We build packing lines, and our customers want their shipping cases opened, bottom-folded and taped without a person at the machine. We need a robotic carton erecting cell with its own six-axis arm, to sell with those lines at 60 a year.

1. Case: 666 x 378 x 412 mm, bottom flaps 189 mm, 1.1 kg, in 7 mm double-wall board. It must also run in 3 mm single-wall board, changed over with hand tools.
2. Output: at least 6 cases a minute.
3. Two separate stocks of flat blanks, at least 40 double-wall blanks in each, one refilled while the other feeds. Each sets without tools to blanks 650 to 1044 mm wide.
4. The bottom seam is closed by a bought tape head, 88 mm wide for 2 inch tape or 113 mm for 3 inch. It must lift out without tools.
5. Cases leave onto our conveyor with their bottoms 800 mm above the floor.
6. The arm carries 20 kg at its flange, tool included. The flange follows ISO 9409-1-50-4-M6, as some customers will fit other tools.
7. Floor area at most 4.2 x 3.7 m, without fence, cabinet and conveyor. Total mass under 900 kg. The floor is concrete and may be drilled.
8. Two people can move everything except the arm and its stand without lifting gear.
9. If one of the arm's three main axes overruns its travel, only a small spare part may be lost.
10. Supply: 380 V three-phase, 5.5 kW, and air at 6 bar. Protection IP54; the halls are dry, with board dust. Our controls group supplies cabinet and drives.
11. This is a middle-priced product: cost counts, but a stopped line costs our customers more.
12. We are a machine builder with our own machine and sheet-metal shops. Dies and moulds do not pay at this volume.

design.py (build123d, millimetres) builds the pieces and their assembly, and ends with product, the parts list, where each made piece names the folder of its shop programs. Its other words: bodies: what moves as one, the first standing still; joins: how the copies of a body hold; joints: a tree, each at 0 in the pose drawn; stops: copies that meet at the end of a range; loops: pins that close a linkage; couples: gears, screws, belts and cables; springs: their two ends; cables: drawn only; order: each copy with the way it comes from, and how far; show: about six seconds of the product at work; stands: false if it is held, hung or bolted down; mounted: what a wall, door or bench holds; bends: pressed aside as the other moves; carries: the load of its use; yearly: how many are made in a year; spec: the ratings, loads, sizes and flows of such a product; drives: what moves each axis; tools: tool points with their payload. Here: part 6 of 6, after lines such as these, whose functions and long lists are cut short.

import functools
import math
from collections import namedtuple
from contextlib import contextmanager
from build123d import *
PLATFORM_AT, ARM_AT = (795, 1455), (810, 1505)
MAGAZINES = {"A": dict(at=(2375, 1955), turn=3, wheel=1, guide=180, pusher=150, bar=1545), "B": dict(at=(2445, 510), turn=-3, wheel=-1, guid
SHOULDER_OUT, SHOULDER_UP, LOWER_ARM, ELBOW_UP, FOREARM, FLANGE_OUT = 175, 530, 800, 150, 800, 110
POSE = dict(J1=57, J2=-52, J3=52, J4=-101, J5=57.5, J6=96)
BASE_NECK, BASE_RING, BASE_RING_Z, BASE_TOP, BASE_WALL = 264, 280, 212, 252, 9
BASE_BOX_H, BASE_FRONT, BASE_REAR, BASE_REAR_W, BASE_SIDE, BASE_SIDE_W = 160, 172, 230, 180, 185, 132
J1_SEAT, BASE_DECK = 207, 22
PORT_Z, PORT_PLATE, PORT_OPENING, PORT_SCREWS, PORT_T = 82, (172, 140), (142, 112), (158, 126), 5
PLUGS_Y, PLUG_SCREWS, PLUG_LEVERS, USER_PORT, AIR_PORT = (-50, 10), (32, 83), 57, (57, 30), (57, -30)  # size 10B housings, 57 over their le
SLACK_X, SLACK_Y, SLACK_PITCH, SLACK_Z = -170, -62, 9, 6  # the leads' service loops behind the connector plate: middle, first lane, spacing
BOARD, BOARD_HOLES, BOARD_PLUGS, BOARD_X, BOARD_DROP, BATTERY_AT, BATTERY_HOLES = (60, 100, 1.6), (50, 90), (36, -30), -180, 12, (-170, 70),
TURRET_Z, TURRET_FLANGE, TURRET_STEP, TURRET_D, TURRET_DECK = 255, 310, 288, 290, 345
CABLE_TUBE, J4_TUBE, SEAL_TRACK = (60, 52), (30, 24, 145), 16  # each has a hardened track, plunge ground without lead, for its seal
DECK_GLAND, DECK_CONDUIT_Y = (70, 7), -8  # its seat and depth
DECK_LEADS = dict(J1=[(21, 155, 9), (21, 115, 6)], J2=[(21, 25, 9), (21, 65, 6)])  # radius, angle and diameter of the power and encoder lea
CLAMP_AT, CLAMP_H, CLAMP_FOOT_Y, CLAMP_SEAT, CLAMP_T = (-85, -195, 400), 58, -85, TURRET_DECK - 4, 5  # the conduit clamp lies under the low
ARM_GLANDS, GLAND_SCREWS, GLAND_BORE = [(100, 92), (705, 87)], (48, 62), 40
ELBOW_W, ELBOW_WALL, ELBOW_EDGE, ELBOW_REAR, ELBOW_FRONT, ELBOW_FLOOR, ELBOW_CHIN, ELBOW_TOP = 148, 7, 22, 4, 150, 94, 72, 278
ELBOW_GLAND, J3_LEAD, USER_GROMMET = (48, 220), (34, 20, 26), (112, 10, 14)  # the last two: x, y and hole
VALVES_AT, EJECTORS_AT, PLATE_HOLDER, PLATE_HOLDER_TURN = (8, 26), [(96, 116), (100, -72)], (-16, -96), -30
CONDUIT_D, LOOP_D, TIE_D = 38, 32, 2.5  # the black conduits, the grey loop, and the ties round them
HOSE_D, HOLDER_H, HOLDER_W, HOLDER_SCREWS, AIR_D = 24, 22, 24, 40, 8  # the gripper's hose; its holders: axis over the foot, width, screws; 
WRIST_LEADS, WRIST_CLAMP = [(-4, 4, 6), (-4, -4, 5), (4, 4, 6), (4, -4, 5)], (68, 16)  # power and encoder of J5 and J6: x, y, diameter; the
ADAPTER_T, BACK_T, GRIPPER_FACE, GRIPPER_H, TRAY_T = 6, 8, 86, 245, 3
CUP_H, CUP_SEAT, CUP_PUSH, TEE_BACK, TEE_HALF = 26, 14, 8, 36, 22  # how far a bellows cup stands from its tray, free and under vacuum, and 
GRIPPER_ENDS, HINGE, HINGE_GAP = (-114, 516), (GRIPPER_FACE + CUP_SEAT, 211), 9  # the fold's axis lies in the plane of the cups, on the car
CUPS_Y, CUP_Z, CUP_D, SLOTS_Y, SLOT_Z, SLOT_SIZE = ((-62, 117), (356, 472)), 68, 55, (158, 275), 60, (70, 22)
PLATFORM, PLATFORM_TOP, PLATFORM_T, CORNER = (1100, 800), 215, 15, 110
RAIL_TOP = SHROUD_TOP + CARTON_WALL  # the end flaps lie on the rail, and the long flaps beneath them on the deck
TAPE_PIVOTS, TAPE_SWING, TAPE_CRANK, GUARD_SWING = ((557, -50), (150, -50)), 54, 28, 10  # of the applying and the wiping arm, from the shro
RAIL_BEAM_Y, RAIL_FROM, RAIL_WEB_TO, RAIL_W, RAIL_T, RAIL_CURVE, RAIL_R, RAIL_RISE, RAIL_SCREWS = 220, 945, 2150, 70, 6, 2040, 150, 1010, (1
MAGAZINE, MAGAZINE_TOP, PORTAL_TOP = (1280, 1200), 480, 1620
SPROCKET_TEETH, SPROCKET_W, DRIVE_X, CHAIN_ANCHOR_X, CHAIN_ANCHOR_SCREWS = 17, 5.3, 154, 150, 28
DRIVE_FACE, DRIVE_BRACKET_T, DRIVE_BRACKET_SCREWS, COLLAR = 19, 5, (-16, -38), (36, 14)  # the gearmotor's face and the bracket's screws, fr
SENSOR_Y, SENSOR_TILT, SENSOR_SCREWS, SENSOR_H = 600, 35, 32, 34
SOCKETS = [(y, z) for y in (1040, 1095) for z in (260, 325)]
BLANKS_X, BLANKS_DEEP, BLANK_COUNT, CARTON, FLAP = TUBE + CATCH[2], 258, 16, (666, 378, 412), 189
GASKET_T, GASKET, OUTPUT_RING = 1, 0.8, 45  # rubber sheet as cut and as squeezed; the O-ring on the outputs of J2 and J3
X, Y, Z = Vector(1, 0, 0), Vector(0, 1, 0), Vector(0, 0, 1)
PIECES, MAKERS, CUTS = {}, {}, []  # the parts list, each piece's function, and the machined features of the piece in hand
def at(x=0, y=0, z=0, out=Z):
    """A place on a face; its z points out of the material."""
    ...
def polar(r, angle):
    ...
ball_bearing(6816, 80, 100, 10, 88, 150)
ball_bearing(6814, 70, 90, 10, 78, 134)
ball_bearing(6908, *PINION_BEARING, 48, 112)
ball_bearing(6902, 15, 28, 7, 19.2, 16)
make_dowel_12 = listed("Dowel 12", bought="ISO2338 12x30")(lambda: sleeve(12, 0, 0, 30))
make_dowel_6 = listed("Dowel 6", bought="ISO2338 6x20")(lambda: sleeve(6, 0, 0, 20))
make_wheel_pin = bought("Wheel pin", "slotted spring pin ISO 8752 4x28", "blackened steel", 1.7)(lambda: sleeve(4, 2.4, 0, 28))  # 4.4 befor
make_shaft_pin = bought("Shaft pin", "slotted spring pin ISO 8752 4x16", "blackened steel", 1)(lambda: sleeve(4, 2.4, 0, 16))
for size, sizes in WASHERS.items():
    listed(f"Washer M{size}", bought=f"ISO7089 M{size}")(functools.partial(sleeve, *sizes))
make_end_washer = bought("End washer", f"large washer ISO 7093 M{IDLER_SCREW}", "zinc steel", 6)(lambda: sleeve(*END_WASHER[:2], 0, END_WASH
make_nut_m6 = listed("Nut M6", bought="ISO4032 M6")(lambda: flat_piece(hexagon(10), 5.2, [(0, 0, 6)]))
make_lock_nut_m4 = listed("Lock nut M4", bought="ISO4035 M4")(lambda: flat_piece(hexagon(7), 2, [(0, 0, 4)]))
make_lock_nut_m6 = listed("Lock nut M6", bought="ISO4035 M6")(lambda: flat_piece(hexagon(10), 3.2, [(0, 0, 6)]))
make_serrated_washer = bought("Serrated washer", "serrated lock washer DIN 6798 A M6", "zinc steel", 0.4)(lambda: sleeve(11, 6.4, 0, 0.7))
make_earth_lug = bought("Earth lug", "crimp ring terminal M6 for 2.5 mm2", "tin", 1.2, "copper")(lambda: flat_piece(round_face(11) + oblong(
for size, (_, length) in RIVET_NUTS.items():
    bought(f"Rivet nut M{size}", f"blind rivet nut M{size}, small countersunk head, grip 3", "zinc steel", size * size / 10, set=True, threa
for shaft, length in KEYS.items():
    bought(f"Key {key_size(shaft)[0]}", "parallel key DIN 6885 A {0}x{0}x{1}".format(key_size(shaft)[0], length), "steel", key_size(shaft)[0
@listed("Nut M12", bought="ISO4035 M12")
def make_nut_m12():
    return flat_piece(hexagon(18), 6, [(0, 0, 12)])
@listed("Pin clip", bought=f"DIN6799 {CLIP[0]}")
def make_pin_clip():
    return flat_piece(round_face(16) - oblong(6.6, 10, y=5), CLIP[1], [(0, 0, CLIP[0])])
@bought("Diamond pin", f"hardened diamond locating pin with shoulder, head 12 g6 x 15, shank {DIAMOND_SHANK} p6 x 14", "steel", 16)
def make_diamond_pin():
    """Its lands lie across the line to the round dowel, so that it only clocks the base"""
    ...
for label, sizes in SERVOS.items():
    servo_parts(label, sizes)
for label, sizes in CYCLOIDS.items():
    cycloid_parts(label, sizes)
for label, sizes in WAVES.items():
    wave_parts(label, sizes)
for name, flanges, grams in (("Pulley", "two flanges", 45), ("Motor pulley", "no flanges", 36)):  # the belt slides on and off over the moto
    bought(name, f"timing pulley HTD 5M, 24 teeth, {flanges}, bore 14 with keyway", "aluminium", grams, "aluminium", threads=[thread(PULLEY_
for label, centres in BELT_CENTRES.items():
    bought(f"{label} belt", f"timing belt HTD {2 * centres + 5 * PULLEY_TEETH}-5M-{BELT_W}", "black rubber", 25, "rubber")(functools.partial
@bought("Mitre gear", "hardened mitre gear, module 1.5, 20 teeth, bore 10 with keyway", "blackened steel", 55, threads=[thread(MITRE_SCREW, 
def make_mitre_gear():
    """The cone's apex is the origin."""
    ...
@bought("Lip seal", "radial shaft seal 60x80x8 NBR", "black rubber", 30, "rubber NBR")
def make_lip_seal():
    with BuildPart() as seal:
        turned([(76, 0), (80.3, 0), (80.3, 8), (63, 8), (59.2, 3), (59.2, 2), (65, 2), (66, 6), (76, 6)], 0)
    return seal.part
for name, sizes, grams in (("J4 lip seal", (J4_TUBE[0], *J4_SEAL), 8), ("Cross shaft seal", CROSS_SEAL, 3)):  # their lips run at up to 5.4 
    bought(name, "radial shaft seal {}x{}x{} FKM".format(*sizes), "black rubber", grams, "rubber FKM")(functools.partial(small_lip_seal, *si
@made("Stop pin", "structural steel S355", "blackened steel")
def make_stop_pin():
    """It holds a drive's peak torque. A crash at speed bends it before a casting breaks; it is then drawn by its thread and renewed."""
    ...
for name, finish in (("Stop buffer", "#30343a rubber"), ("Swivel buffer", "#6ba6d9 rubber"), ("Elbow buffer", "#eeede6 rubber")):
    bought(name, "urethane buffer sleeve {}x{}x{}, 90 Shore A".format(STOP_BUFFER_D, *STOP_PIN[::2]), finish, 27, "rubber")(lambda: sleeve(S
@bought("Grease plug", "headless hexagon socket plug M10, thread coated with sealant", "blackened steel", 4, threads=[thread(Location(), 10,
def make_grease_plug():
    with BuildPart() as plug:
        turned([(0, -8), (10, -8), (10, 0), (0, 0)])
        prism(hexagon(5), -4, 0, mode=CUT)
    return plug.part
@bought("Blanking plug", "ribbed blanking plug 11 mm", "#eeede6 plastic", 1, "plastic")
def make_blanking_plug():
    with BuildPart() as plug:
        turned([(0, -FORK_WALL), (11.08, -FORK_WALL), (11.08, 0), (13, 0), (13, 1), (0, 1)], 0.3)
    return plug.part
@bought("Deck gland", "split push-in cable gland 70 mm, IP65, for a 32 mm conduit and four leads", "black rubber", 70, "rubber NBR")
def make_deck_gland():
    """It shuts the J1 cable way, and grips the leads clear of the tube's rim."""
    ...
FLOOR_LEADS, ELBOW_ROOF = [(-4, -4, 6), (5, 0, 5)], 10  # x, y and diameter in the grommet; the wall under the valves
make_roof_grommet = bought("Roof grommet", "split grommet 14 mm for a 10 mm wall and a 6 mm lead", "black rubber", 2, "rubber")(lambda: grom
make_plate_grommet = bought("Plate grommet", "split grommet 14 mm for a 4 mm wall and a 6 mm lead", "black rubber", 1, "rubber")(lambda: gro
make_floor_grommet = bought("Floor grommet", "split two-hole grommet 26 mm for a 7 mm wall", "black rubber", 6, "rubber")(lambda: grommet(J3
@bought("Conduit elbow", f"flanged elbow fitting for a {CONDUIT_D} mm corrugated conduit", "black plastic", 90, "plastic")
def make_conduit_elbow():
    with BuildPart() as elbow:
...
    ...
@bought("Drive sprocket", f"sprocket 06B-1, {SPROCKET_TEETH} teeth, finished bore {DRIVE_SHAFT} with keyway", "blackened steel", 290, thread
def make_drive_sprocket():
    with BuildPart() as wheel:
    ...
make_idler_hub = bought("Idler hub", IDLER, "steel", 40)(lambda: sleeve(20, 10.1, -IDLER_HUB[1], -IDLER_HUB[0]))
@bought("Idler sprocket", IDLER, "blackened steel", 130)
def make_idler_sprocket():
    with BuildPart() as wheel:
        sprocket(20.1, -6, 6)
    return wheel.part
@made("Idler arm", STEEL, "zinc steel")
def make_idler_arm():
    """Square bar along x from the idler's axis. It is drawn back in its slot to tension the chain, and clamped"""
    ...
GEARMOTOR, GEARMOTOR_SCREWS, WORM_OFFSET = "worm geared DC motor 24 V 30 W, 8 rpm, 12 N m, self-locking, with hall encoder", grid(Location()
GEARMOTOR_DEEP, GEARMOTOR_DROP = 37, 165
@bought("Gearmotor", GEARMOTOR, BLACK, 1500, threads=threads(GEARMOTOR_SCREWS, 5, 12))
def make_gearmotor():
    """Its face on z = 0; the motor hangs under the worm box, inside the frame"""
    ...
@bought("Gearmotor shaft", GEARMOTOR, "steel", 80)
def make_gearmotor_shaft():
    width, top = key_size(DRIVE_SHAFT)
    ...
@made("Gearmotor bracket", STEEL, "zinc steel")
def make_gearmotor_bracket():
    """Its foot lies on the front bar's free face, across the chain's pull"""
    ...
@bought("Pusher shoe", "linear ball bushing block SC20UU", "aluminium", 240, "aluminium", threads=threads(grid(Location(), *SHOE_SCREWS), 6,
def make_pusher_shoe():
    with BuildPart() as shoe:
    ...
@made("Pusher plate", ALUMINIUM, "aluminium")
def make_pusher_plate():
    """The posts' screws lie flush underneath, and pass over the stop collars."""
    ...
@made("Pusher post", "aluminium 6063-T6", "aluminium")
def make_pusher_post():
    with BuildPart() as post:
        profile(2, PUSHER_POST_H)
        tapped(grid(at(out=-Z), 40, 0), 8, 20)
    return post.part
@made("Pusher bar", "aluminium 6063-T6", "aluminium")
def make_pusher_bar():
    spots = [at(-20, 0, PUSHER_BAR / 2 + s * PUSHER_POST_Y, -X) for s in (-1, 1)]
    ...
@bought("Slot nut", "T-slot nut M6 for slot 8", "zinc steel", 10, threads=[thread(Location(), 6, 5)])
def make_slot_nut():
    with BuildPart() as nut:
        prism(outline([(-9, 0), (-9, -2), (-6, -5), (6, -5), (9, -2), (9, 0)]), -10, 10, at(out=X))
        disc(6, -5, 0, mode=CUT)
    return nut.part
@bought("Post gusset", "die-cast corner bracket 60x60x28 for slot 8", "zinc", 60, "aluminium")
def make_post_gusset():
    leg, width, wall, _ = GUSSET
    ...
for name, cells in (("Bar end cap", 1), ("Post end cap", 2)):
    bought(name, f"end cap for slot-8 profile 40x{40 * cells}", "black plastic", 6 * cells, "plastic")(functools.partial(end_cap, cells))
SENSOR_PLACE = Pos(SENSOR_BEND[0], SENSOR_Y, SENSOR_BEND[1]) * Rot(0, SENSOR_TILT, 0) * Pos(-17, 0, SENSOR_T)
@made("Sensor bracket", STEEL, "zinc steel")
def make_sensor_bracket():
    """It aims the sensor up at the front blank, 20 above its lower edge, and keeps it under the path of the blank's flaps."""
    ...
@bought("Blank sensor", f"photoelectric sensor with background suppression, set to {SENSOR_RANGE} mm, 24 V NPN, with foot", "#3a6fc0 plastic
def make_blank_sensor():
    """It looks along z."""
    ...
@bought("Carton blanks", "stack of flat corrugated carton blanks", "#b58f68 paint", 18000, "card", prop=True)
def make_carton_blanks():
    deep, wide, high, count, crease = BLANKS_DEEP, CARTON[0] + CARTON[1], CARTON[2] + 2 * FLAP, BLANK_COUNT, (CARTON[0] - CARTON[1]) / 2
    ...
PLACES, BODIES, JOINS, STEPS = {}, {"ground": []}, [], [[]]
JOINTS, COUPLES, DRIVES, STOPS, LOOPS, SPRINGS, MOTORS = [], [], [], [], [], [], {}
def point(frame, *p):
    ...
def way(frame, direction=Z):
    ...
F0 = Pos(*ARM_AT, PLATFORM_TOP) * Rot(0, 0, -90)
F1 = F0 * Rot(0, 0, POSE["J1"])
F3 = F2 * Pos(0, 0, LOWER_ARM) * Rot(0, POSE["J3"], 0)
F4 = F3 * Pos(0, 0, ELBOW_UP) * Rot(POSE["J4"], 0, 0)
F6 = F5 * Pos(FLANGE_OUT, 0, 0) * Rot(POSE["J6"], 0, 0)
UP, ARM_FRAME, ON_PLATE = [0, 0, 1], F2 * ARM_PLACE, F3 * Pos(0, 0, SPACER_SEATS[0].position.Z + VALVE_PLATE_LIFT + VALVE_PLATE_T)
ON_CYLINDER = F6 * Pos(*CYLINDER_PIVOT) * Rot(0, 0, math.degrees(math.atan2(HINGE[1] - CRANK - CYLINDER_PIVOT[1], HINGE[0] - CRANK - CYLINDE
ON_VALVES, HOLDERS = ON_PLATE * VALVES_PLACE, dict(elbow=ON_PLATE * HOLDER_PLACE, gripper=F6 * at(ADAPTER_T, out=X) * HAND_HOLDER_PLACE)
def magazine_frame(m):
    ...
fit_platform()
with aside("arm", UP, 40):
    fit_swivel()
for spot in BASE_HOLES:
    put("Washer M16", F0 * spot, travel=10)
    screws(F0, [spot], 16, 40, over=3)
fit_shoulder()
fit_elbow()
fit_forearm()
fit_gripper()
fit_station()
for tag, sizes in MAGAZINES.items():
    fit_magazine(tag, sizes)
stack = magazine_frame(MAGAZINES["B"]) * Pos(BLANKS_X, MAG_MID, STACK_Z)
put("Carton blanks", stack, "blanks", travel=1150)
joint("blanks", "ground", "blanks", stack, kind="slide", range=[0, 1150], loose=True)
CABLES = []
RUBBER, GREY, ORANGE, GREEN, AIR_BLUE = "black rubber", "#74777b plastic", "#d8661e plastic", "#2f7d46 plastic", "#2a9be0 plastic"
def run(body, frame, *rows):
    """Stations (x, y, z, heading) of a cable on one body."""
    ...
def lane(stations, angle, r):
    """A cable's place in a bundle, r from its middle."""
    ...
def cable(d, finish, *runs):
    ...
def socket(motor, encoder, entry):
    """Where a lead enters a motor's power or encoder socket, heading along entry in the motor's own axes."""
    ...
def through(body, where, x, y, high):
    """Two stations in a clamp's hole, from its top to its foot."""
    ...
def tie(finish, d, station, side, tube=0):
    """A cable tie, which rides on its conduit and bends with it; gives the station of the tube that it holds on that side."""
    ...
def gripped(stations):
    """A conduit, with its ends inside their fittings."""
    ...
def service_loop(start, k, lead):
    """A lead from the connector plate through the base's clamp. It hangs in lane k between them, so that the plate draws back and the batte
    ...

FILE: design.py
def lay_arm_harness():
    ground, turret, arm, elbow, forearm = (functools.partial(run, *on) for on in (("ground", F0), ("turret", F1), ("lower arm", ARM_FRAME), ("elbow", F3), ("forearm", F4)))
    back, (cx, cy, cz), ((x2, z2), (x3, z3)), (gx, gz) = 16 - BASE_REAR - GASKET - PORT_T, CLAMP_AT, ARM_GLANDS, ELBOW_GLAND
    pin = lambda encoder, k: service_loop((back, PLUGS_Y[encoder] + 16 * (k % 2) - 8, PORT_Z + 16 - 16 * (k // 2)), 6 * encoder + 3 * (k % 2) + 2 - k // 2, base_lead(encoder, k))
    rise = ground((0, 0, J1_SEAT - BASE_DECK - 5, Z))
    swivel = rise + turret((0, DECK_CONDUIT_Y, TURRET_DECK - DECK_GLAND[1], Z), (0, DECK_CONDUIT_Y, TURRET_DECK + 6, Z))
    loop = swivel[-1:] + turret((-18, -12, 470, (-4, -1, 10)), (-90, -32, 510, (-9, -4, -2)), (-165, -88, 412, (-4, -5, -7)), (-190, -162, cz - 27, (2, -10, 1)), (cx - 40, cy, cz, X))
    through_deck = lambda r, angle, _: lane(rise, angle, 20) + turret(*((*polar(r, angle), TURRET_DECK + z, Z) for z in (-DECK_GLAND[1] - 2, 8)))
    shoulder = turret((cx + 40, cy, cz, X), (115, -232, cz - 20, (10, -3, 0)), (196, -258, 485, (0, -1, 10))) + arm((x2 - 44, 0, z2 + 34, X))
    inside = arm((x2, 0, z2 - 4, -Z), (x2 + 70, 0, 48, X), (x3 - 70, 0, 42, X), (x3, 0, z3 - 4, Z))
    arc = arm((x3 + 44, 0, z3 + 34, X)) + elbow((-16, -275, 72, (0, -1, 10)), (24, -236, 186, (4, 7, 6)), (gx, -ELBOW_W / 2 - 68, gz, Y))
    trunk = swivel + loop[1:] + shoulder + inside + arc + elbow((gx, -ELBOW_W / 2 - 4, gz, Y))

    def roll(k):
        """A wrist lead, from the elbow's clamp through the J4 tube to the forearm's."""
        (x, y, _), tube = WRIST_LEADS[k], F3 * J4_TUBE_SEAT
        return (elbow((58 + x, -52, 182 - y, (3, 2, -10)), (96, x - 18, ELBOW_UP - y, (10, 6, 0))) + through("elbow", tube, x, y, WRIST_CLAMP[1]) + run("elbow", tube, (x, y, -J4_TUBE[2], -Z)) +
                through("forearm", F4 * FORK_CLAMP, x, y, WRIST_CLAMP[1]))

    cable(LOOP_D, GREY, gripped(loop)[1:])
    cable(CONDUIT_D, RUBBER, gripped(shoulder))
    cable(CONDUIT_D, RUBBER, gripped(arc))
    beside_arc = [tie("white plastic", CONDUIT_D, station, Vector(way(F3, -X)), AIR_D) for station in arc[1:3]]
    for station in loop[3:5]:
        tie("black plastic", LOOP_D, station, Z)
    for e in (0, 1):  # power and brake, then encoder
        finish, d, hx, hy = (ORANGE, GREEN)[e], (6, 5)[e], *J3_LEAD[:2]
        cable(9 - 3 * e, RUBBER, pin(e, 0), through_deck(*DECK_LEADS["J1"][e]), turret((-90, 26 + 14 * e, 415, (-5, 7, 5)), (-98, 160, 490 + 70 * e, (0, 10, 5)), (-42, 250, 538 + 96 * e, (10, 1, 1))), socket("J1", e, -X))
        cable(9 - 3 * e, RUBBER, pin(e, 1), through_deck(*DECK_LEADS["J2"][e]), turret((56, 24 + 11 * e, 384, (10, 1, 0)), (135, 72 + 14 * e, 368, (6, 8, -1)), (172, 128 + 102 * e, 378, (1, 8, 5))), socket("J2", e, -X))
        cable(d, finish, pin(e, 2), lane(trunk, 36 * e, 10), elbow((34 - 8 * e, -54, 180, -Z), (28 + 10 * e, -20, 134, (0, 10, -6)), *((hx + FLOOR_LEADS[e][0], hy + FLOOR_LEADS[e][1], ELBOW_FLOOR + z, -Z) for z in (ELBOW_WALL + 3, -2))),
              elbow((34, 70, 66, Y)) * e, socket("J3", e, -Z))
        cable(d, finish, pin(e, 3), lane(trunk, 72 + 36 * e, 10), elbow((68 - 30 * e, -44, 238, (5 - 7 * e, 8, 3))), socket("J4", e, -Y))
        cable(d, finish, pin(e, 4), lane(trunk, 144 + 36 * e, 10), roll(e), forearm((485, -4 - 26 * e, 44, X), (558, -5 - 42 * e, 46, X)), socket("J5", e, -Y))
        cable(d, finish, pin(e, 5), lane(trunk, 216 + 36 * e, 10), roll(2 + e), forearm((442, 20 * e - 8, -28, -Z), (466, 44 * e - 12, -52, X)), socket("J6", e, -Y))
    plate, (vx, vy), (lx, ly, _) = functools.partial(run, "elbow", ON_PLATE), VALVES_AT, USER_GROMMET
    cable(6, GREY, service_loop((back - 4, USER_PORT[0], PORT_Z - USER_PORT[1]), 12, USER_LEAD), lane(trunk, 288, 10), elbow((lx - 18, -44, 247, (6, 8, 1)), (lx, ly - 24, 248, Y)),
          elbow((lx, ly, ELBOW_TOP - ELBOW_ROOF - 2, Z)), plate((lx, ly, 2, Z), (68, 72, 54, (-2, 10, 0)), (50, 132, 48, -X), (vx + VALVE_PITCH, vy + 76, VALVE_TOP - 12, -Y)))
    cable(AIR_D, AIR_BLUE, service_loop((back - 4, AIR_PORT[0], PORT_Z - AIR_PORT[1]), 13, AIR_LEAD), lane(swivel + loop[1:] + shoulder + inside, 324, 10), lane(arc, 324, 10)[:1], beside_arc,
          elbow((-24, -140, 258, (-4, 10, 3)), (-66, -40, ELBOW_TOP + 3, (-3, 10, 0))), plate((-92, vy - 8, 2, (0, 8, 6))), run("elbow", ON_VALVES * VALVE_INLET, (0, 0, 16, -Z)))
    board = BOARD_SEAT - BASE_WALL - BOARD_DROP - BOARD[2] - 6
    for s, finish in ((-1, "#c0281e plastic"), (1, RUBBER)):
        cable(1.6, finish, ground((BATTERY_AT[0] + 8 * s, BASE_REAR_W / 2 - BASE_WALL - 9, BATTERY_AT[1] + 18, Z), (BOARD_X + 1.25 * s, BOARD_PLUGS[0], board, Z)))
    cable(3.5, "#9ab82a plastic", ground((back, PLUGS_Y[0], PORT_Z - 26, X), (-186, -68, 48, X), (-140, -69, 26, -Z), (-165, -72, SLACK_Z, -X), (BATTERY_AT[0] - 20, BASE_WALL + 8 - BASE_REAR_W / 2, BATTERY_AT[1] - 16, Z)))  # protective earth
    cable(5, GREY, ground((BOARD_X, BOARD_PLUGS[1], board, -Z), (-160, BOARD_PLUGS[1], 111, X), (-130, -10, 114, Y), (-160, PLUGS_Y[1], 112, -X), (back, PLUGS_Y[1], PORT_Z + 24, -X)))


def lay_gripper_lines():
    """1240 of hose hang between the two holders, and pass under the wrist; the cycle's worst pose takes 1110, and rolls the gripper by no more than 45 degrees against the elbow (J4 + J6).
    The ranges of J4 and J6 are the bare arm's: while this gripper is piped, the controller keeps that roll."""
    elbow, plate, hand, swing = (functools.partial(run, *on) for on in (("elbow", F3), ("elbow", ON_PLATE), ("gripper", F6), ("swing plate", F6)))
    (vx, vy), back = VALVES_AT, F6 * at(ADAPTER_T, out=X)
    first, last = (run(body, where, *((x, 0, HOLDER_H, X) for x in (-HOLDER_W / 2 - 4, HOLDER_W / 2 + 4))) for body, where in HOLDERS.items())
    hose = first + elbow((282, -290, 194, (10, -5, -6)), (620, -390, 46, (10, 2, -3.5))) + last
    valve = lambda k, live: run("elbow", ON_VALVES * outlet(k, live), (0, 0, 0, Z))
    feeds = [plate((42, -105, 48, (1, -10, 4)), (4, -180, 70, (-10, 0, 1)), (-56, -110, 66, (-3, 10, -1)), (-72, 30, 52, (0, 10, -2)), (-24, 104, 21, (10, 2, -1))), plate((18, -62, 21, (5, -8, 0)))]
    suction = [plate((-30, 126, 16, (-10, -2, 0)), (-96, 40, 34, (-1, -10, 1)), (-84, -52, 28, (4, -9, -1))), plate((26, -54, 46, (-8, 1, 5)), (-50, -20, 70, (-10, 2, 0)), (-96, -44, 46, (1, -8, -6)))]
    cable(HOSE_D, RUBBER, hose)
    for half, (ejector, s, body) in enumerate(zip(EJECTOR_PLACES, (1, -1), ("gripper", "swing plate"))):
        air, vacuum = (run("elbow", ON_PLATE * ejector * port, (0, 0, 0, heading)) for port, heading in zip(EJECTOR_PORTS, (-Z, Z)))
        ports = [run(body, back * tee, (end * TEE_HALF, 0, 0, X)) for tee in cup_tees(half) for end in (-1, 1)]
        slot = hand((-20, 146, -66, (0, 10, 2))) * (not half) + hand((BACK_IN, SLOTS_Y[0] + 20 - 30 * half, -SLOT_Z - 3 * s, (10, 2 * half, 2 * half)))
        over_hinge = hand((74, 192, -61, (5, 10, 6))) + swing((26, 262, -16, (-5, 10, -5)))  # inside the trays, near the fold's axis, and slack for its 90 degrees
        cable(AIR_D, RUBBER, valve(half, True), feeds[half], air)
        cable(AIR_D, RUBBER, vacuum, suction[half], lane(hose, 180 * half, 6.5), slot, over_hinge * half, ports[0])
        for start, end in zip(ports[1::2], ports[2::2]):
            cable(AIR_D, AIR_BLUE, start, end)
        cable(4, GREY, plate((vx + 31, vy + 40 + 12 * half, 46, X), (58, 84 - 64 * half, 60, (2, 9 * s, 2))), run("elbow", ON_PLATE * ejector, (14, 15, 62, -Y)))
        cable(6, RUBBER, valve(2, not half), plate((-20 + 4 * half, -76, 54 - 12 * half, (-8, -10, 2)), (-68, -120, 62 - 8 * half, (-8, 0, 2)), (-102 - 30 * half, -82 + 4 * half, 54 - 14 * half, (2, 8, -4))),
              lane(hose, 60 + 180 * half, 7), hand((-44, SLOTS_Y[0] - 8 * s, 0, Z), (BACK_IN, SLOTS_Y[0] - 8 * s, SLOT_Z, X)), hand((40, 60, 56, -Y)) * (not half), run("cylinder", ON_CYLINDER, ((40, CYLINDER_BARREL - 12)[half], 0, 28, -Z)))
    cable(4, GREY, plate((vx - 31, vy + 47, 46, -X), (-60, 10, 40, (-1, -10, -1)), (-62, -60, 24, (3, -10, 0))), lane(hose, 120, 8), hand((BACK_IN, SLOTS_Y[0] - 18, -SLOT_Z, X)), run("cylinder", ON_CYLINDER, (142, 0, -20, -X)))

def lay_floor_cables():
    floor, gather = functools.partial(run, "ground", Location()), (2190, 3150)
    for k, (u, out, z, d) in enumerate([(PLUGS_Y[0], 94, PORT_Z, 26), (PLUGS_Y[1], 94, PORT_Z, 22), (AIR_PORT[0], 22, PORT_Z - AIR_PORT[1], 10), (USER_PORT[0], 26, PORT_Z - USER_PORT[1], 9)]):
        x, y = ARM_AT[0] + u, ARM_AT[1] + BASE_REAR + GASKET + PORT_T
        cable(d, RUBBER, floor((x, y + out, PLATFORM_TOP + z, Y), (x + 40 + 12 * k, y + 210, 170, (4, 1, -9)), (1200, 1995 - 26 * k, d / 2, X),
                               (1750, 1995 - 26 * k, d / 2, X), (gather[0] - 120 + 28 * k, 2400, d / 2, Y), (gather[0] - 190 + 28 * k, gather[1], d / 2, Y)))
    for tag, m in MAGAZINES.items():
        on = functools.partial(run, "ground", magazine_frame(m))
        mouth = on((-170, SOCKETS[-1][0] + 60, 20, (-3, 10, 0)))
        for k, (y, z) in enumerate(SOCKETS):
            cable(7, RUBBER, on((-17, y, z, -X), (-70 - 8 * k, y - 10, 150, -Z)), lane(mouth, 90 * k, 8))
        cable(36, RUBBER, mouth, floor((2230, 2350, 18, (-1, 10, 0))) * (tag == "B"), floor((gather[0] - 40 * (tag == "A"), gather[1] + 150, 18, Y)))
        for k, (y, z) in enumerate(SOCKETS[2:]):  # motor and its encoder
            x, low = DRIVE_X + WORM_OFFSET - 8 + 16 * k, CHAIN_Z - GEARMOTOR_DROP
            cable(7 - 2 * k, RUBBER, on((14.5, y, z, X), (x - 50, y - 130, 240, (3, -10, -2)), (x, 760, 230, -Y), (x, MAG_MID + DRIVE_FACE + GEARMOTOR_DEEP / 2, low, Z)))
        cable(4, RUBBER, on((14.5, *SOCKETS[1], X), (66, 940, 400, (0, -10, 6)), (64, 860, 470, (-2, -8, 6)), (28, 790, MAGAZINE_TOP + 3, (-2, -10, 0)), (24, SENSOR_Y + 80, MAGAZINE_TOP + 3, -Y)),
              run("ground", magazine_frame(m) * SENSOR_PLACE, (0, 10, 22, -Y)))


lay_arm_harness()
lay_gripper_lines()
lay_floor_cables()

# ---------------------------------------------------------------- one carton
NOSE_X, NOSE_UP, TILT = 1500, 100, 35  # where the leading crease comes down; the tilt is well past the friction angle of board on steel
SCORE_UP = CARTON[2] - GRIPPER_H / 2 - 35  # the flange over the carton's bottom edge: the swing half clears the tape rollers


def angles_for(corner):
    """J1 to J6 that hold the carton's corner crease, at its bottom edge, in a place whose x runs into the carton."""
    flange = F0.inverse() * corner * Pos(-HINGE[0], -HINGE[1], SCORE_UP)
    wrist, forearm = (flange * Pos(-FLANGE_OUT, 0, 0)).position, math.hypot(FOREARM, ELBOW_UP)
    out, up = math.hypot(wrist.X, wrist.Y) - SHOULDER_OUT, wrist.Z - SHOULDER_UP
    span, atan = math.hypot(out, up), lambda y, x: math.degrees(math.atan2(y, x))
    between = lambda a, b, opposite: math.degrees(math.acos((a * a + b * b - opposite ** 2) / (2 * a * b)))
    j1, j2, j3 = atan(wrist.Y, wrist.X), atan(out, up) - between(LOWER_ARM, span, forearm), 90 + atan(ELBOW_UP, FOREARM) - between(LOWER_ARM, forearm, span)
    hand = Plane((Rot(0, 0, j1) * Rot(0, j2 + j3, 0)).inverse() * flange)
    return j1, j2, j3, atan(-hand.x_dir.Y, hand.x_dir.Z), -hand.x_dir.get_angle(X), atan(-hand.y_dir.X, -hand.z_dir.X)


def at_stack(back, up=0):
    return angles_for(stack * Pos(-back, (CARTON[0] - CARTON[1]) / 2, FLAP + up))


def at_station(x, up=0, aside=0, turn=0, tilt=0):
    """The carton's trailing wall at x, its bottom edge up from the rail, its nose down by tilt."""
    return angles_for(Pos(x, STATION_MID + CARTON[1] / 2 + aside, RAIL_TOP + up) * Rot(0, -tilt, 0) * Rot(0, 0, turn - 90))


def nose_down(x, up, tilt):
    """The same, placed by the bottom edge of the leading wall."""
    along, rise = polar(CARTON[0], tilt)
    return at_station(x + along, up + rise, tilt=tilt)


CYCLE = [(at_stack(150), 0, 1.2),  # J1 to J6, the fold, the seconds to get there, and whether the carton lies on the tape head
         (at_stack(CUP_H - CUP_PUSH - CUP_SEAT), 0, 0.4),  # the front blank pushes all eight bellows in, so that each lip seals on a warped one too
         (at_stack(520, 40), 0, 0.6),  # its flaps flex past the fingers and the catches
         (at_stack(520, 240), 90, 0.6),  # the swing half turns about the crease, with all eight cups on vacuum
         (at_station(1800, 400, 250, 25, 15), 90, 0.6),
         (nose_down(NOSE_X, FLAP + 10, TILT), 90, 0.5),
         (nose_down(NOSE_X, NOSE_UP, TILT), 90, 0.3),  # the leading flap lands at a slant, and slides under
         (nose_down(NOSE_X, NOSE_UP, TILT / 2), 90, 0.3),
         (nose_down(NOSE_X, NOSE_UP, 0), 90, 0.3),  # the curve turns the trailing flap in
         (at_station(RAIL_CURVE + 50, NOSE_UP - 20), 90, 0.2),
         (at_station(RAIL_CURVE - 140), 90, 0.3),  # both lie flat on the rail
         *((at_station(x), 90, 0.35, x - CARTON[0] < TAPE_PIVOTS[0][0] and x > TAPE_PIVOTS[1][0]) for x in range(1600, 0, -300)),  # through the ploughs; the deck presses the long flaps shut, and they press the tape head's rollers and knife guard flush
         (tuple(POSE.values()), 0, 1.2)]
SHOW = [{"move": {**{name: round(angle - POSE[name], 3) for name, angle in zip(POSE, angles)}, "fold": fold, "tape arms": TAPE_SWING * any(taping), "knife guard": GUARD_SWING * any(taping)}, "seconds": seconds}
        for angles, fold, seconds, *taping in CYCLE]

def copies(piece):
    return [where * MAKERS[piece]() for where in PLACES[piece]]


if __name__ == "__main__":
    assembly = Compound(children=[
        *copies("Platform plate"),  # Platform plate
        *copies("Platform corner"),  # Platform corner
        *copies("Platform long tube"),  # Platform long tube
        *copies("Platform short tube"),  # Platform short tube
        *copies("Platform rib"),  # Platform rib
        *copies("Platform foot"),  # Platform foot
        *copies("Lock nut M36"),  # Lock nut M36
        *copies("Dowel 12"),  # Dowel 12
        *copies("Diamond pin"),  # Diamond pin
        *copies("Anchor plug"),  # Anchor plug
        *copies("Turret"),  # Turret
        *copies("Lip seal"),  # Lip seal
        *copies("O ring 200"),  # O ring 200
        *copies("J1 reducer case"),  # J1 reducer case
        *copies("J1 reducer output"),  # J1 reducer output
        *copies("J1 reducer input"),  # J1 reducer input
        *copies("Bearing 6816 inner"),  # Bearing 6816 inner
        *copies("Bearing 6816 outer"),  # Bearing 6816 outer
        *copies("Screw M10x35"),  # Screw M10x35
        *copies("Base"),  # Base
        *copies("J1 cable tube"),  # J1 cable tube
        *copies("O ring 80"),  # O ring 80
        *copies("Grease plug"),  # Grease plug
        *copies("Harness bracket"),  # Harness bracket
        *copies("Harness clamp"),  # Harness clamp
        *copies("Screw M5x20"),  # Screw M5x20
        *copies("Screw M6x14"),  # Screw M6x14
        *copies("Screw M6x25"),  # Screw M6x25
        *copies("Serrated washer"),  # Serrated washer
        *copies("Nut M6"),  # Nut M6
        *copies("Earth lug"),  # Earth lug
        *copies("Battery board"),  # Battery board
        *copies("Board post"),  # Board post
        *copies("Screw M3x6"),  # Screw M3x6
        *copies("Button screw M3x14"),  # Button screw M3x14
        *copies("Stop pin"),  # Stop pin
        *copies("Swivel buffer"),  # Swivel buffer
        *copies("Screw M12x40"),  # Screw M12x40
        *copies("Battery pack"),  # Battery pack
        *copies("Button screw M4x16"),  # Button screw M4x16
        *copies("Connector gasket"),  # Connector gasket
        *copies("Connector plate"),  # Connector plate
        *copies("User socket"),  # User socket
        *copies("Bulkhead nut"),  # Bulkhead nut
        *copies("Air inlet"),  # Air inlet
        *copies("Screw M5x14"),  # Screw M5x14
        *copies("Base socket"),  # Base socket
        *copies("Base plug"),  # Base plug
        *copies("Screw M4x10"),  # Screw M4x10
        *copies("O ring 110"),  # O ring 110
        *copies("J1 motor stator"),  # J1 motor stator
        *copies("J1 motor rotor"),  # J1 motor rotor
        *copies("J1 motor brake"),  # J1 motor brake
        *copies("J1 motor encoder"),  # J1 motor encoder
        *copies("J1 pinion"),  # J1 pinion
        *copies("Bearing 6908 inner"),  # Bearing 6908 inner
        *copies("Bearing 6908 outer"),  # Bearing 6908 outer
        *copies("Screw M8x80"),  # Screw M8x80
        *copies("Screw M8x25"),  # Screw M8x25
        *copies("Deck gland"),  # Deck gland
        *copies("Washer M16"),  # Washer M16
        *copies("Screw M16x40"),  # Screw M16x40
        *copies("O ring 160"),  # O ring 160
        *copies("J2 reducer case"),  # J2 reducer case
        *copies("J2 reducer output"),  # J2 reducer output
        *copies("J2 reducer input"),  # J2 reducer input
        *copies("Screw M8x35"),  # Screw M8x35
        *copies("J2 motor stator"),  # J2 motor stator
        *copies("J2 motor rotor"),  # J2 motor rotor
        *copies("J2 motor brake"),  # J2 motor brake
        *copies("J2 motor encoder"),  # J2 motor encoder
        *copies("Screw M8x40"),  # Screw M8x40
        *copies("Stop buffer"),  # Stop buffer
        *copies("Clamp bracket"),  # Clamp bracket
        *copies("Conduit clamp"),  # Conduit clamp
        *copies("Lower arm"),  # Lower arm
        *copies("O ring 45"),  # O ring 45
        *copies("Washer M12"),  # Washer M12
        *copies("Screw M12x50"),  # Screw M12x50
        *copies("Shoulder cap"),  # Shoulder cap
        *copies("Button screw M4x10"),  # Button screw M4x10
        *copies("Elbow housing"),  # Elbow housing
        *copies("J4 cable tube"),  # J4 cable tube
        *copies("Floor grommet"),  # Floor grommet
        *copies("Roof grommet"),  # Roof grommet
        *copies("O ring 124"),  # O ring 124
        *copies("J3 reducer case"),  # J3 reducer case
        *copies("J3 reducer output"),  # J3 reducer output
        *copies("J3 reducer input"),  # J3 reducer input
        *copies("Screw M6x30"),  # Screw M6x30
        *copies("O ring 95"),  # O ring 95
        *copies("J3 motor stator"),  # J3 motor stator
        *copies("J3 motor rotor"),  # J3 motor rotor
        *copies("J3 motor brake"),  # J3 motor brake
        *copies("J3 motor encoder"),  # J3 motor encoder
        *copies("Elbow buffer"),  # Elbow buffer
        *copies("Elbow can"),  # Elbow can
        *copies("Can end"),  # Can end
        *copies("Washer M10"),  # Washer M10
        *copies("Screw M10x40"),  # Screw M10x40
        *copies("Elbow cap"),  # Elbow cap
        *copies("Conduit elbow"),  # Conduit elbow
        *copies("Conduit gland"),  # Conduit gland
        *copies("Wrist lead clamp"),  # Wrist lead clamp
        *copies("Screw M4x20"),  # Screw M4x20
        *copies("Wrist motor stator"),  # Wrist motor stator
        *copies("Wrist motor rotor"),  # Wrist motor rotor
        *copies("Wrist motor brake"),  # Wrist motor brake
        *copies("Wrist motor encoder"),  # Wrist motor encoder
        *copies("J4 pinion"),  # J4 pinion
        *copies("Set screw M4x6"),  # Set screw M4x6
        *copies("Screw M5x16"),  # Screw M5x16
        *copies("J4 reducer case"),  # J4 reducer case
        *copies("J4 reducer output"),  # J4 reducer output
        *copies("J4 wave generator"),  # J4 wave generator
        *copies("J4 gear"),  # J4 gear
        *copies("Set screw M5x6"),  # Set screw M5x6
        *copies("J4 lip seal"),  # J4 lip seal
        *copies("Screw M5x35"),  # Screw M5x35
        *copies("Cover gasket"),  # Cover gasket
        *copies("Elbow cover"),  # Elbow cover
        *copies("Screw M4x12"),  # Screw M4x12
        *copies("Plate spacer"),  # Plate spacer
        *copies("Valve plate"),  # Valve plate
        *copies("Plate grommet"),  # Plate grommet
        *copies("Valve manifold"),  # Valve manifold
        *copies("Valve coils"),  # Valve coils
        *copies("Screw M4x35"),  # Screw M4x35
        *copies("Air plug"),  # Air plug
        *copies("Hose holder"),  # Hose holder
        *copies("Ejector"),  # Ejector
        *copies("Forearm neck"),  # Forearm neck
        *copies("Screw M6x20"),  # Screw M6x20
        *copies("Dowel 6"),  # Dowel 6
        *copies("Forearm"),  # Forearm
        *copies("Blanking plug"),  # Blanking plug
        *copies("Wrist housing"),  # Wrist housing
        *copies("J5 reducer case"),  # J5 reducer case
        *copies("J5 reducer output"),  # J5 reducer output
        *copies("J5 wave generator"),  # J5 wave generator
        *copies("Pulley"),  # Pulley
        *copies("Screw M3x25"),  # Screw M3x25
        *copies("Screw M4x16"),  # Screw M4x16
        *copies("Bearing 6814 inner"),  # Bearing 6814 inner
        *copies("Bearing 6814 outer"),  # Bearing 6814 outer
        *copies("Trunnion"),  # Trunnion
        *copies("Cross shaft seal"),  # Cross shaft seal
        *copies("Cross shaft"),  # Cross shaft
        *copies("Bearing 6902 inner"),  # Bearing 6902 inner
        *copies("Bearing 6902 outer"),  # Bearing 6902 outer
        *copies("Key 3"),  # Key 3
        *copies("Key 5"),  # Key 5
        *copies("Mitre gear"),  # Mitre gear
        *copies("Set screw M4x5"),  # Set screw M4x5
        *copies("Screw M4x45"),  # Screw M4x45
        *copies("J6 reducer case"),  # J6 reducer case
        *copies("J6 reducer output"),  # J6 reducer output
        *copies("J6 wave generator"),  # J6 wave generator
        *copies("Tool flange"),  # Tool flange
        *copies("Screw M4x14"),  # Screw M4x14
        *copies("Wrist motor plate"),  # Wrist motor plate
        *copies("Motor pulley"),  # Motor pulley
        *copies("J5 belt"),  # J5 belt
        *copies("J6 motor stator"),  # J6 motor stator
        *copies("J6 motor rotor"),  # J6 motor rotor
        *copies("J6 motor brake"),  # J6 motor brake
        *copies("J6 motor encoder"),  # J6 motor encoder
        *copies("J6 belt"),  # J6 belt
        *copies("Prong gasket"),  # Prong gasket
        *copies("Prong cover"),  # Prong cover
        *copies("Gripper adapter"),  # Gripper adapter
        *copies("Fixed back plate"),  # Fixed back plate
        *copies("Cylinder lug"),  # Cylinder lug
        *copies("Pivot bush"),  # Pivot bush
        *copies("Hinge leaf"),  # Hinge leaf
        *copies("Thrust washer"),  # Thrust washer
        *copies("Hinge track"),  # Hinge track
        *copies("Cam follower"),  # Cam follower
        *copies("Lock nut M6"),  # Lock nut M6
        *copies("Swing back plate"),  # Swing back plate
        *copies("Hinge crank"),  # Hinge crank
        *copies("Lock nut M4"),  # Lock nut M4
        *copies("Cylinder barrel"),  # Cylinder barrel
        *copies("Cylinder rod"),  # Cylinder rod
        *copies("Clevis pin"),  # Clevis pin
        *copies("Pin clip"),  # Pin clip
        *copies("Fixed cup tray"),  # Fixed cup tray
        *copies("Cup stem"),  # Cup stem
        *copies("Suction cup"),  # Suction cup
        *copies("Nut M12"),  # Nut M12
        *copies("Cup tee"),  # Cup tee
        *copies("Swing cup tray"),  # Swing cup tray
        *copies("Station post"),  # Station post
        *copies("Station bottom rail"),  # Station bottom rail
        *copies("Station top rail"),  # Station top rail
        *copies("Station cross rail"),  # Station cross rail
        *copies("Foot plate"),  # Foot plate
        *copies("Post cap"),  # Post cap
        *copies("Station beam"),  # Station beam

        *copies("Station mullion"),  # Station mullion
        *copies("Station strip"),  # Station strip
        *copies("Rivet nut M6"),  # Rivet nut M6
        *copies("Levelling foot"),  # Levelling foot
        *copies("Lock nut M16"),  # Lock nut M16
        *copies("Caster fork"),  # Caster fork
        *copies("Caster wheel"),  # Caster wheel
        *copies("Screw M8x12"),  # Screw M8x12
        *copies("Shroud"),  # Shroud
        *copies("Shroud end"),  # Shroud end
        *copies("Shroud ramp"),  # Shroud ramp
        *copies("Plough bar"),  # Plough bar
        *copies("Tape head hanger"),  # Tape head hanger
        *copies("Button screw M6x16"),  # Button screw M6x16
        *copies("Plough"),  # Plough
        *copies("Set screw M8x10"),  # Set screw M8x10
        *copies("Rail shim"),  # Rail shim
        *copies("Rail web"),  # Rail web
        *copies("Flap rail"),  # Flap rail
        *copies("Tape head frame"),  # Tape head frame
        *copies("Applying arm"),  # Applying arm
        *copies("Knife guard"),  # Knife guard
        *copies("Wiping arm"),  # Wiping arm
        *copies("Arm link"),  # Arm link
        *copies("Tape brush"),  # Tape brush
        *copies("Tape roll"),  # Tape roll
        *copies("Tape roller"),  # Tape roller
        *copies("Arm spring"),  # Arm spring
        *copies("Guard spring"),  # Guard spring
        *copies("Station side panel"),  # Station side panel
        *copies("Button screw M5x8"),  # Button screw M5x8
        *copies("Station end panel"),  # Station end panel
        *copies("Portal post"),  # Portal post
        *copies("Magazine side rail"),  # Magazine side rail
        *copies("Magazine screw rail"),  # Magazine screw rail
        *copies("Magazine post"),  # Magazine post
        *copies("Magazine end rail"),  # Magazine end rail
        *copies("Magazine front rail"),  # Magazine front rail
        *copies("Magazine rear rail"),  # Magazine rear rail
        *copies("Magazine foot plate"),  # Magazine foot plate
        *copies("Portal beam"),  # Portal beam
        *copies("Magazine cross tube"),  # Magazine cross tube
        *copies("Support pad"),  # Support pad
        *copies("Retainer lug"),  # Retainer lug
        *copies("Magazine strip"),  # Magazine strip
        *copies("Bottom catch"),  # Bottom catch
        *copies("Rivet nut M4"),  # Rivet nut M4
        *copies("Magazine side panel"),  # Magazine side panel
        *copies("Magazine rear panel"),  # Magazine rear panel
        *copies("Magazine front panel"),  # Magazine front panel
        *copies("Panel socket"),  # Panel socket
        *copies("Width screw"),  # Width screw
        *copies("Width nut"),  # Width nut
        *copies("Flange bearing housing"),  # Flange bearing housing
        *copies("Flange bearing insert"),  # Flange bearing insert
        *copies("Handwheel shaft"),  # Handwheel shaft
        *copies("Indicator case"),  # Indicator case
        *copies("Indicator shaft"),  # Indicator shaft
        *copies("Handwheel"),  # Handwheel
        *copies("Shaft pin"),  # Shaft pin
        *copies("Wheel pin"),  # Wheel pin
        *copies("Guide shaft"),  # Guide shaft
        *copies("Guide shoe"),  # Guide shoe
        *copies("Shaft support"),  # Shaft support
        *copies("Screw M6x16"),  # Screw M6x16
        *copies("Side guide"),  # Side guide
        *copies("Countersunk screw M4x16"),  # Countersunk screw M4x16
        *copies("Front bed bar"),  # Front bed bar
        *copies("Bolt sleeve"),  # Bolt sleeve
        *copies("Button screw M8x70"),  # Button screw M8x70
        *copies("Rear bed bar"),  # Rear bed bar
        *copies("Gearmotor bracket"),  # Gearmotor bracket
        *copies("Gearmotor"),  # Gearmotor
        *copies("Gearmotor shaft"),  # Gearmotor shaft
        *copies("Drive sprocket"),  # Drive sprocket
        *copies("Set screw M6x12"),  # Set screw M6x12
        *copies("Idler arm"),  # Idler arm
        *copies("Idler hub"),  # Idler hub
        *copies("Idler sprocket"),  # Idler sprocket
        *copies("End washer"),  # End washer
        *copies("Screw M6x35"),  # Screw M6x35
        *copies("Chain"),  # Chain
        *copies("Chain anchor"),  # Chain anchor
        *copies("Bed rail"),  # Bed rail
        *copies("Pusher shoe"),  # Pusher shoe
        *copies("Stop collar"),  # Stop collar
        *copies("Pusher plate"),  # Pusher plate
        *copies("Pusher post"),  # Pusher post
        *copies("Countersunk screw M8x25"),  # Countersunk screw M8x25
        *copies("Slot nut"),  # Slot nut
        *copies("Post gusset"),  # Post gusset
        *copies("Screw M6x12"),  # Screw M6x12
        *copies("Pusher bar"),  # Pusher bar
        *copies("Bar end cap"),  # Bar end cap
        *copies("Post end cap"),  # Post end cap
        *copies("Screw M6x18"),  # Screw M6x18
        *copies("Sensor bracket"),  # Sensor bracket
        *copies("Blank sensor"),  # Blank sensor
        *copies("Screw M4x8"),  # Screw M4x8
        *copies("Retainer bar"),  # Retainer bar
        *copies("Cross clamp"),  # Cross clamp
        *copies("Clamp lever"),  # Clamp lever
        *copies("Holdback finger"),  # Holdback finger
        *copies("Retainer rod"),  # Retainer rod
        *copies("Ratchet lever"),  # Ratchet lever
        *copies("Carton blanks"),  # Carton blanks
    ])

product = {
    "name": "Robotic carton erecting cell",
    "yearly": 60,
    "pieces": PIECES,
    "bodies": BODIES,
    "joins": JOINS,
    "joints": JOINTS,
    "stops": STOPS,
    "loops": LOOPS,
    "couples": COUPLES,
    "springs": SPRINGS,
    "bends": [[f"Suction cup-{k + 1}", "Carton blanks-1"] for k in range(len(PLACES["Suction cup"]))],  # the front blank pushes the bellows in
    "drives": DRIVES,
    "tools": [{"on": "Tool flange-1", "at": point(F6, 0, 0, 0), "payload_kg": 13}],  # 20 kg at the flange, less the gripper
    # Supply, from the cabinet, which is left out, each rail behind its own breaker or fuse: 380 V three-phase 10.8 A to the drives of J1 to J3, and 220 V to those of the wrist;
    # 24 V 10 A for brakes, valves, sensors and pushers; 5 V 1.5 A from the drives for the encoders; 3.6 V from the fused pack in the base, through the battery board,
    # for their turn counters (a fresh pack goes on the board's free socket before the old one comes off); air at 6 bar from a filter regulator with a dump valve.
    # Drives 1 to 6 (rated 4.3, 5.7, 3, 2.8, 2.8 and 1.6 A, peak three times that) reach J1 to J6 through the left base plug and one lead each: three phases, earth and a brake pair
    # from the drive's 24 V 1 A brake output; 1.5 mm2 to J1 and J2, 0.5 mm2 beyond. The base has an earth stud of its own. The encoder inputs go through the right plug and one screened lead each.
    # The user socket carries three valve outputs (24 V 0.1 A: the cylinder, and one ejector for each half of the gripper) and four NPN inputs: two vacuum switches and the cylinder's two reed switches.
    # Each magazine has a 24 V 4 A reversing output for its pusher, which finds its ends at the rails' stop collars by its current, a counter input for that motor's encoder, an NPN input for its blank sensor and a spare socket.
    # The pusher feeds until that sensor sees a blank, and 2 more by its encoder, which lays the blank against the catches; if the encoder's count reaches the front end first, the magazine is empty.
    # The stop buttons of cabinet and pendant and the doors of the user's fence run in two channels to a safety relay, which takes the drives' torque off, drops the brakes and the pushers' 24 V, and dumps the air.
    "cables": CABLES,
    "stands": False,  # the platform is anchored; station and magazines stand on their feet
    "mounted": [f"Platform foot-{k + 1}" for k in range(len(PLATFORM_CORNERS))],
    "carries": [{"on": ["Side guide-1", "Side guide-2"], "newtons": 600}],  # a full stack, on one of the two like magazines
    "order": STEPS[0],
    "show": SHOW,
    "spec": {"grams": 820000, "volts": 380, "watts": 5500, "ip": 54, "mates": [["Tool flange-1", "PCD 50"]]},
}
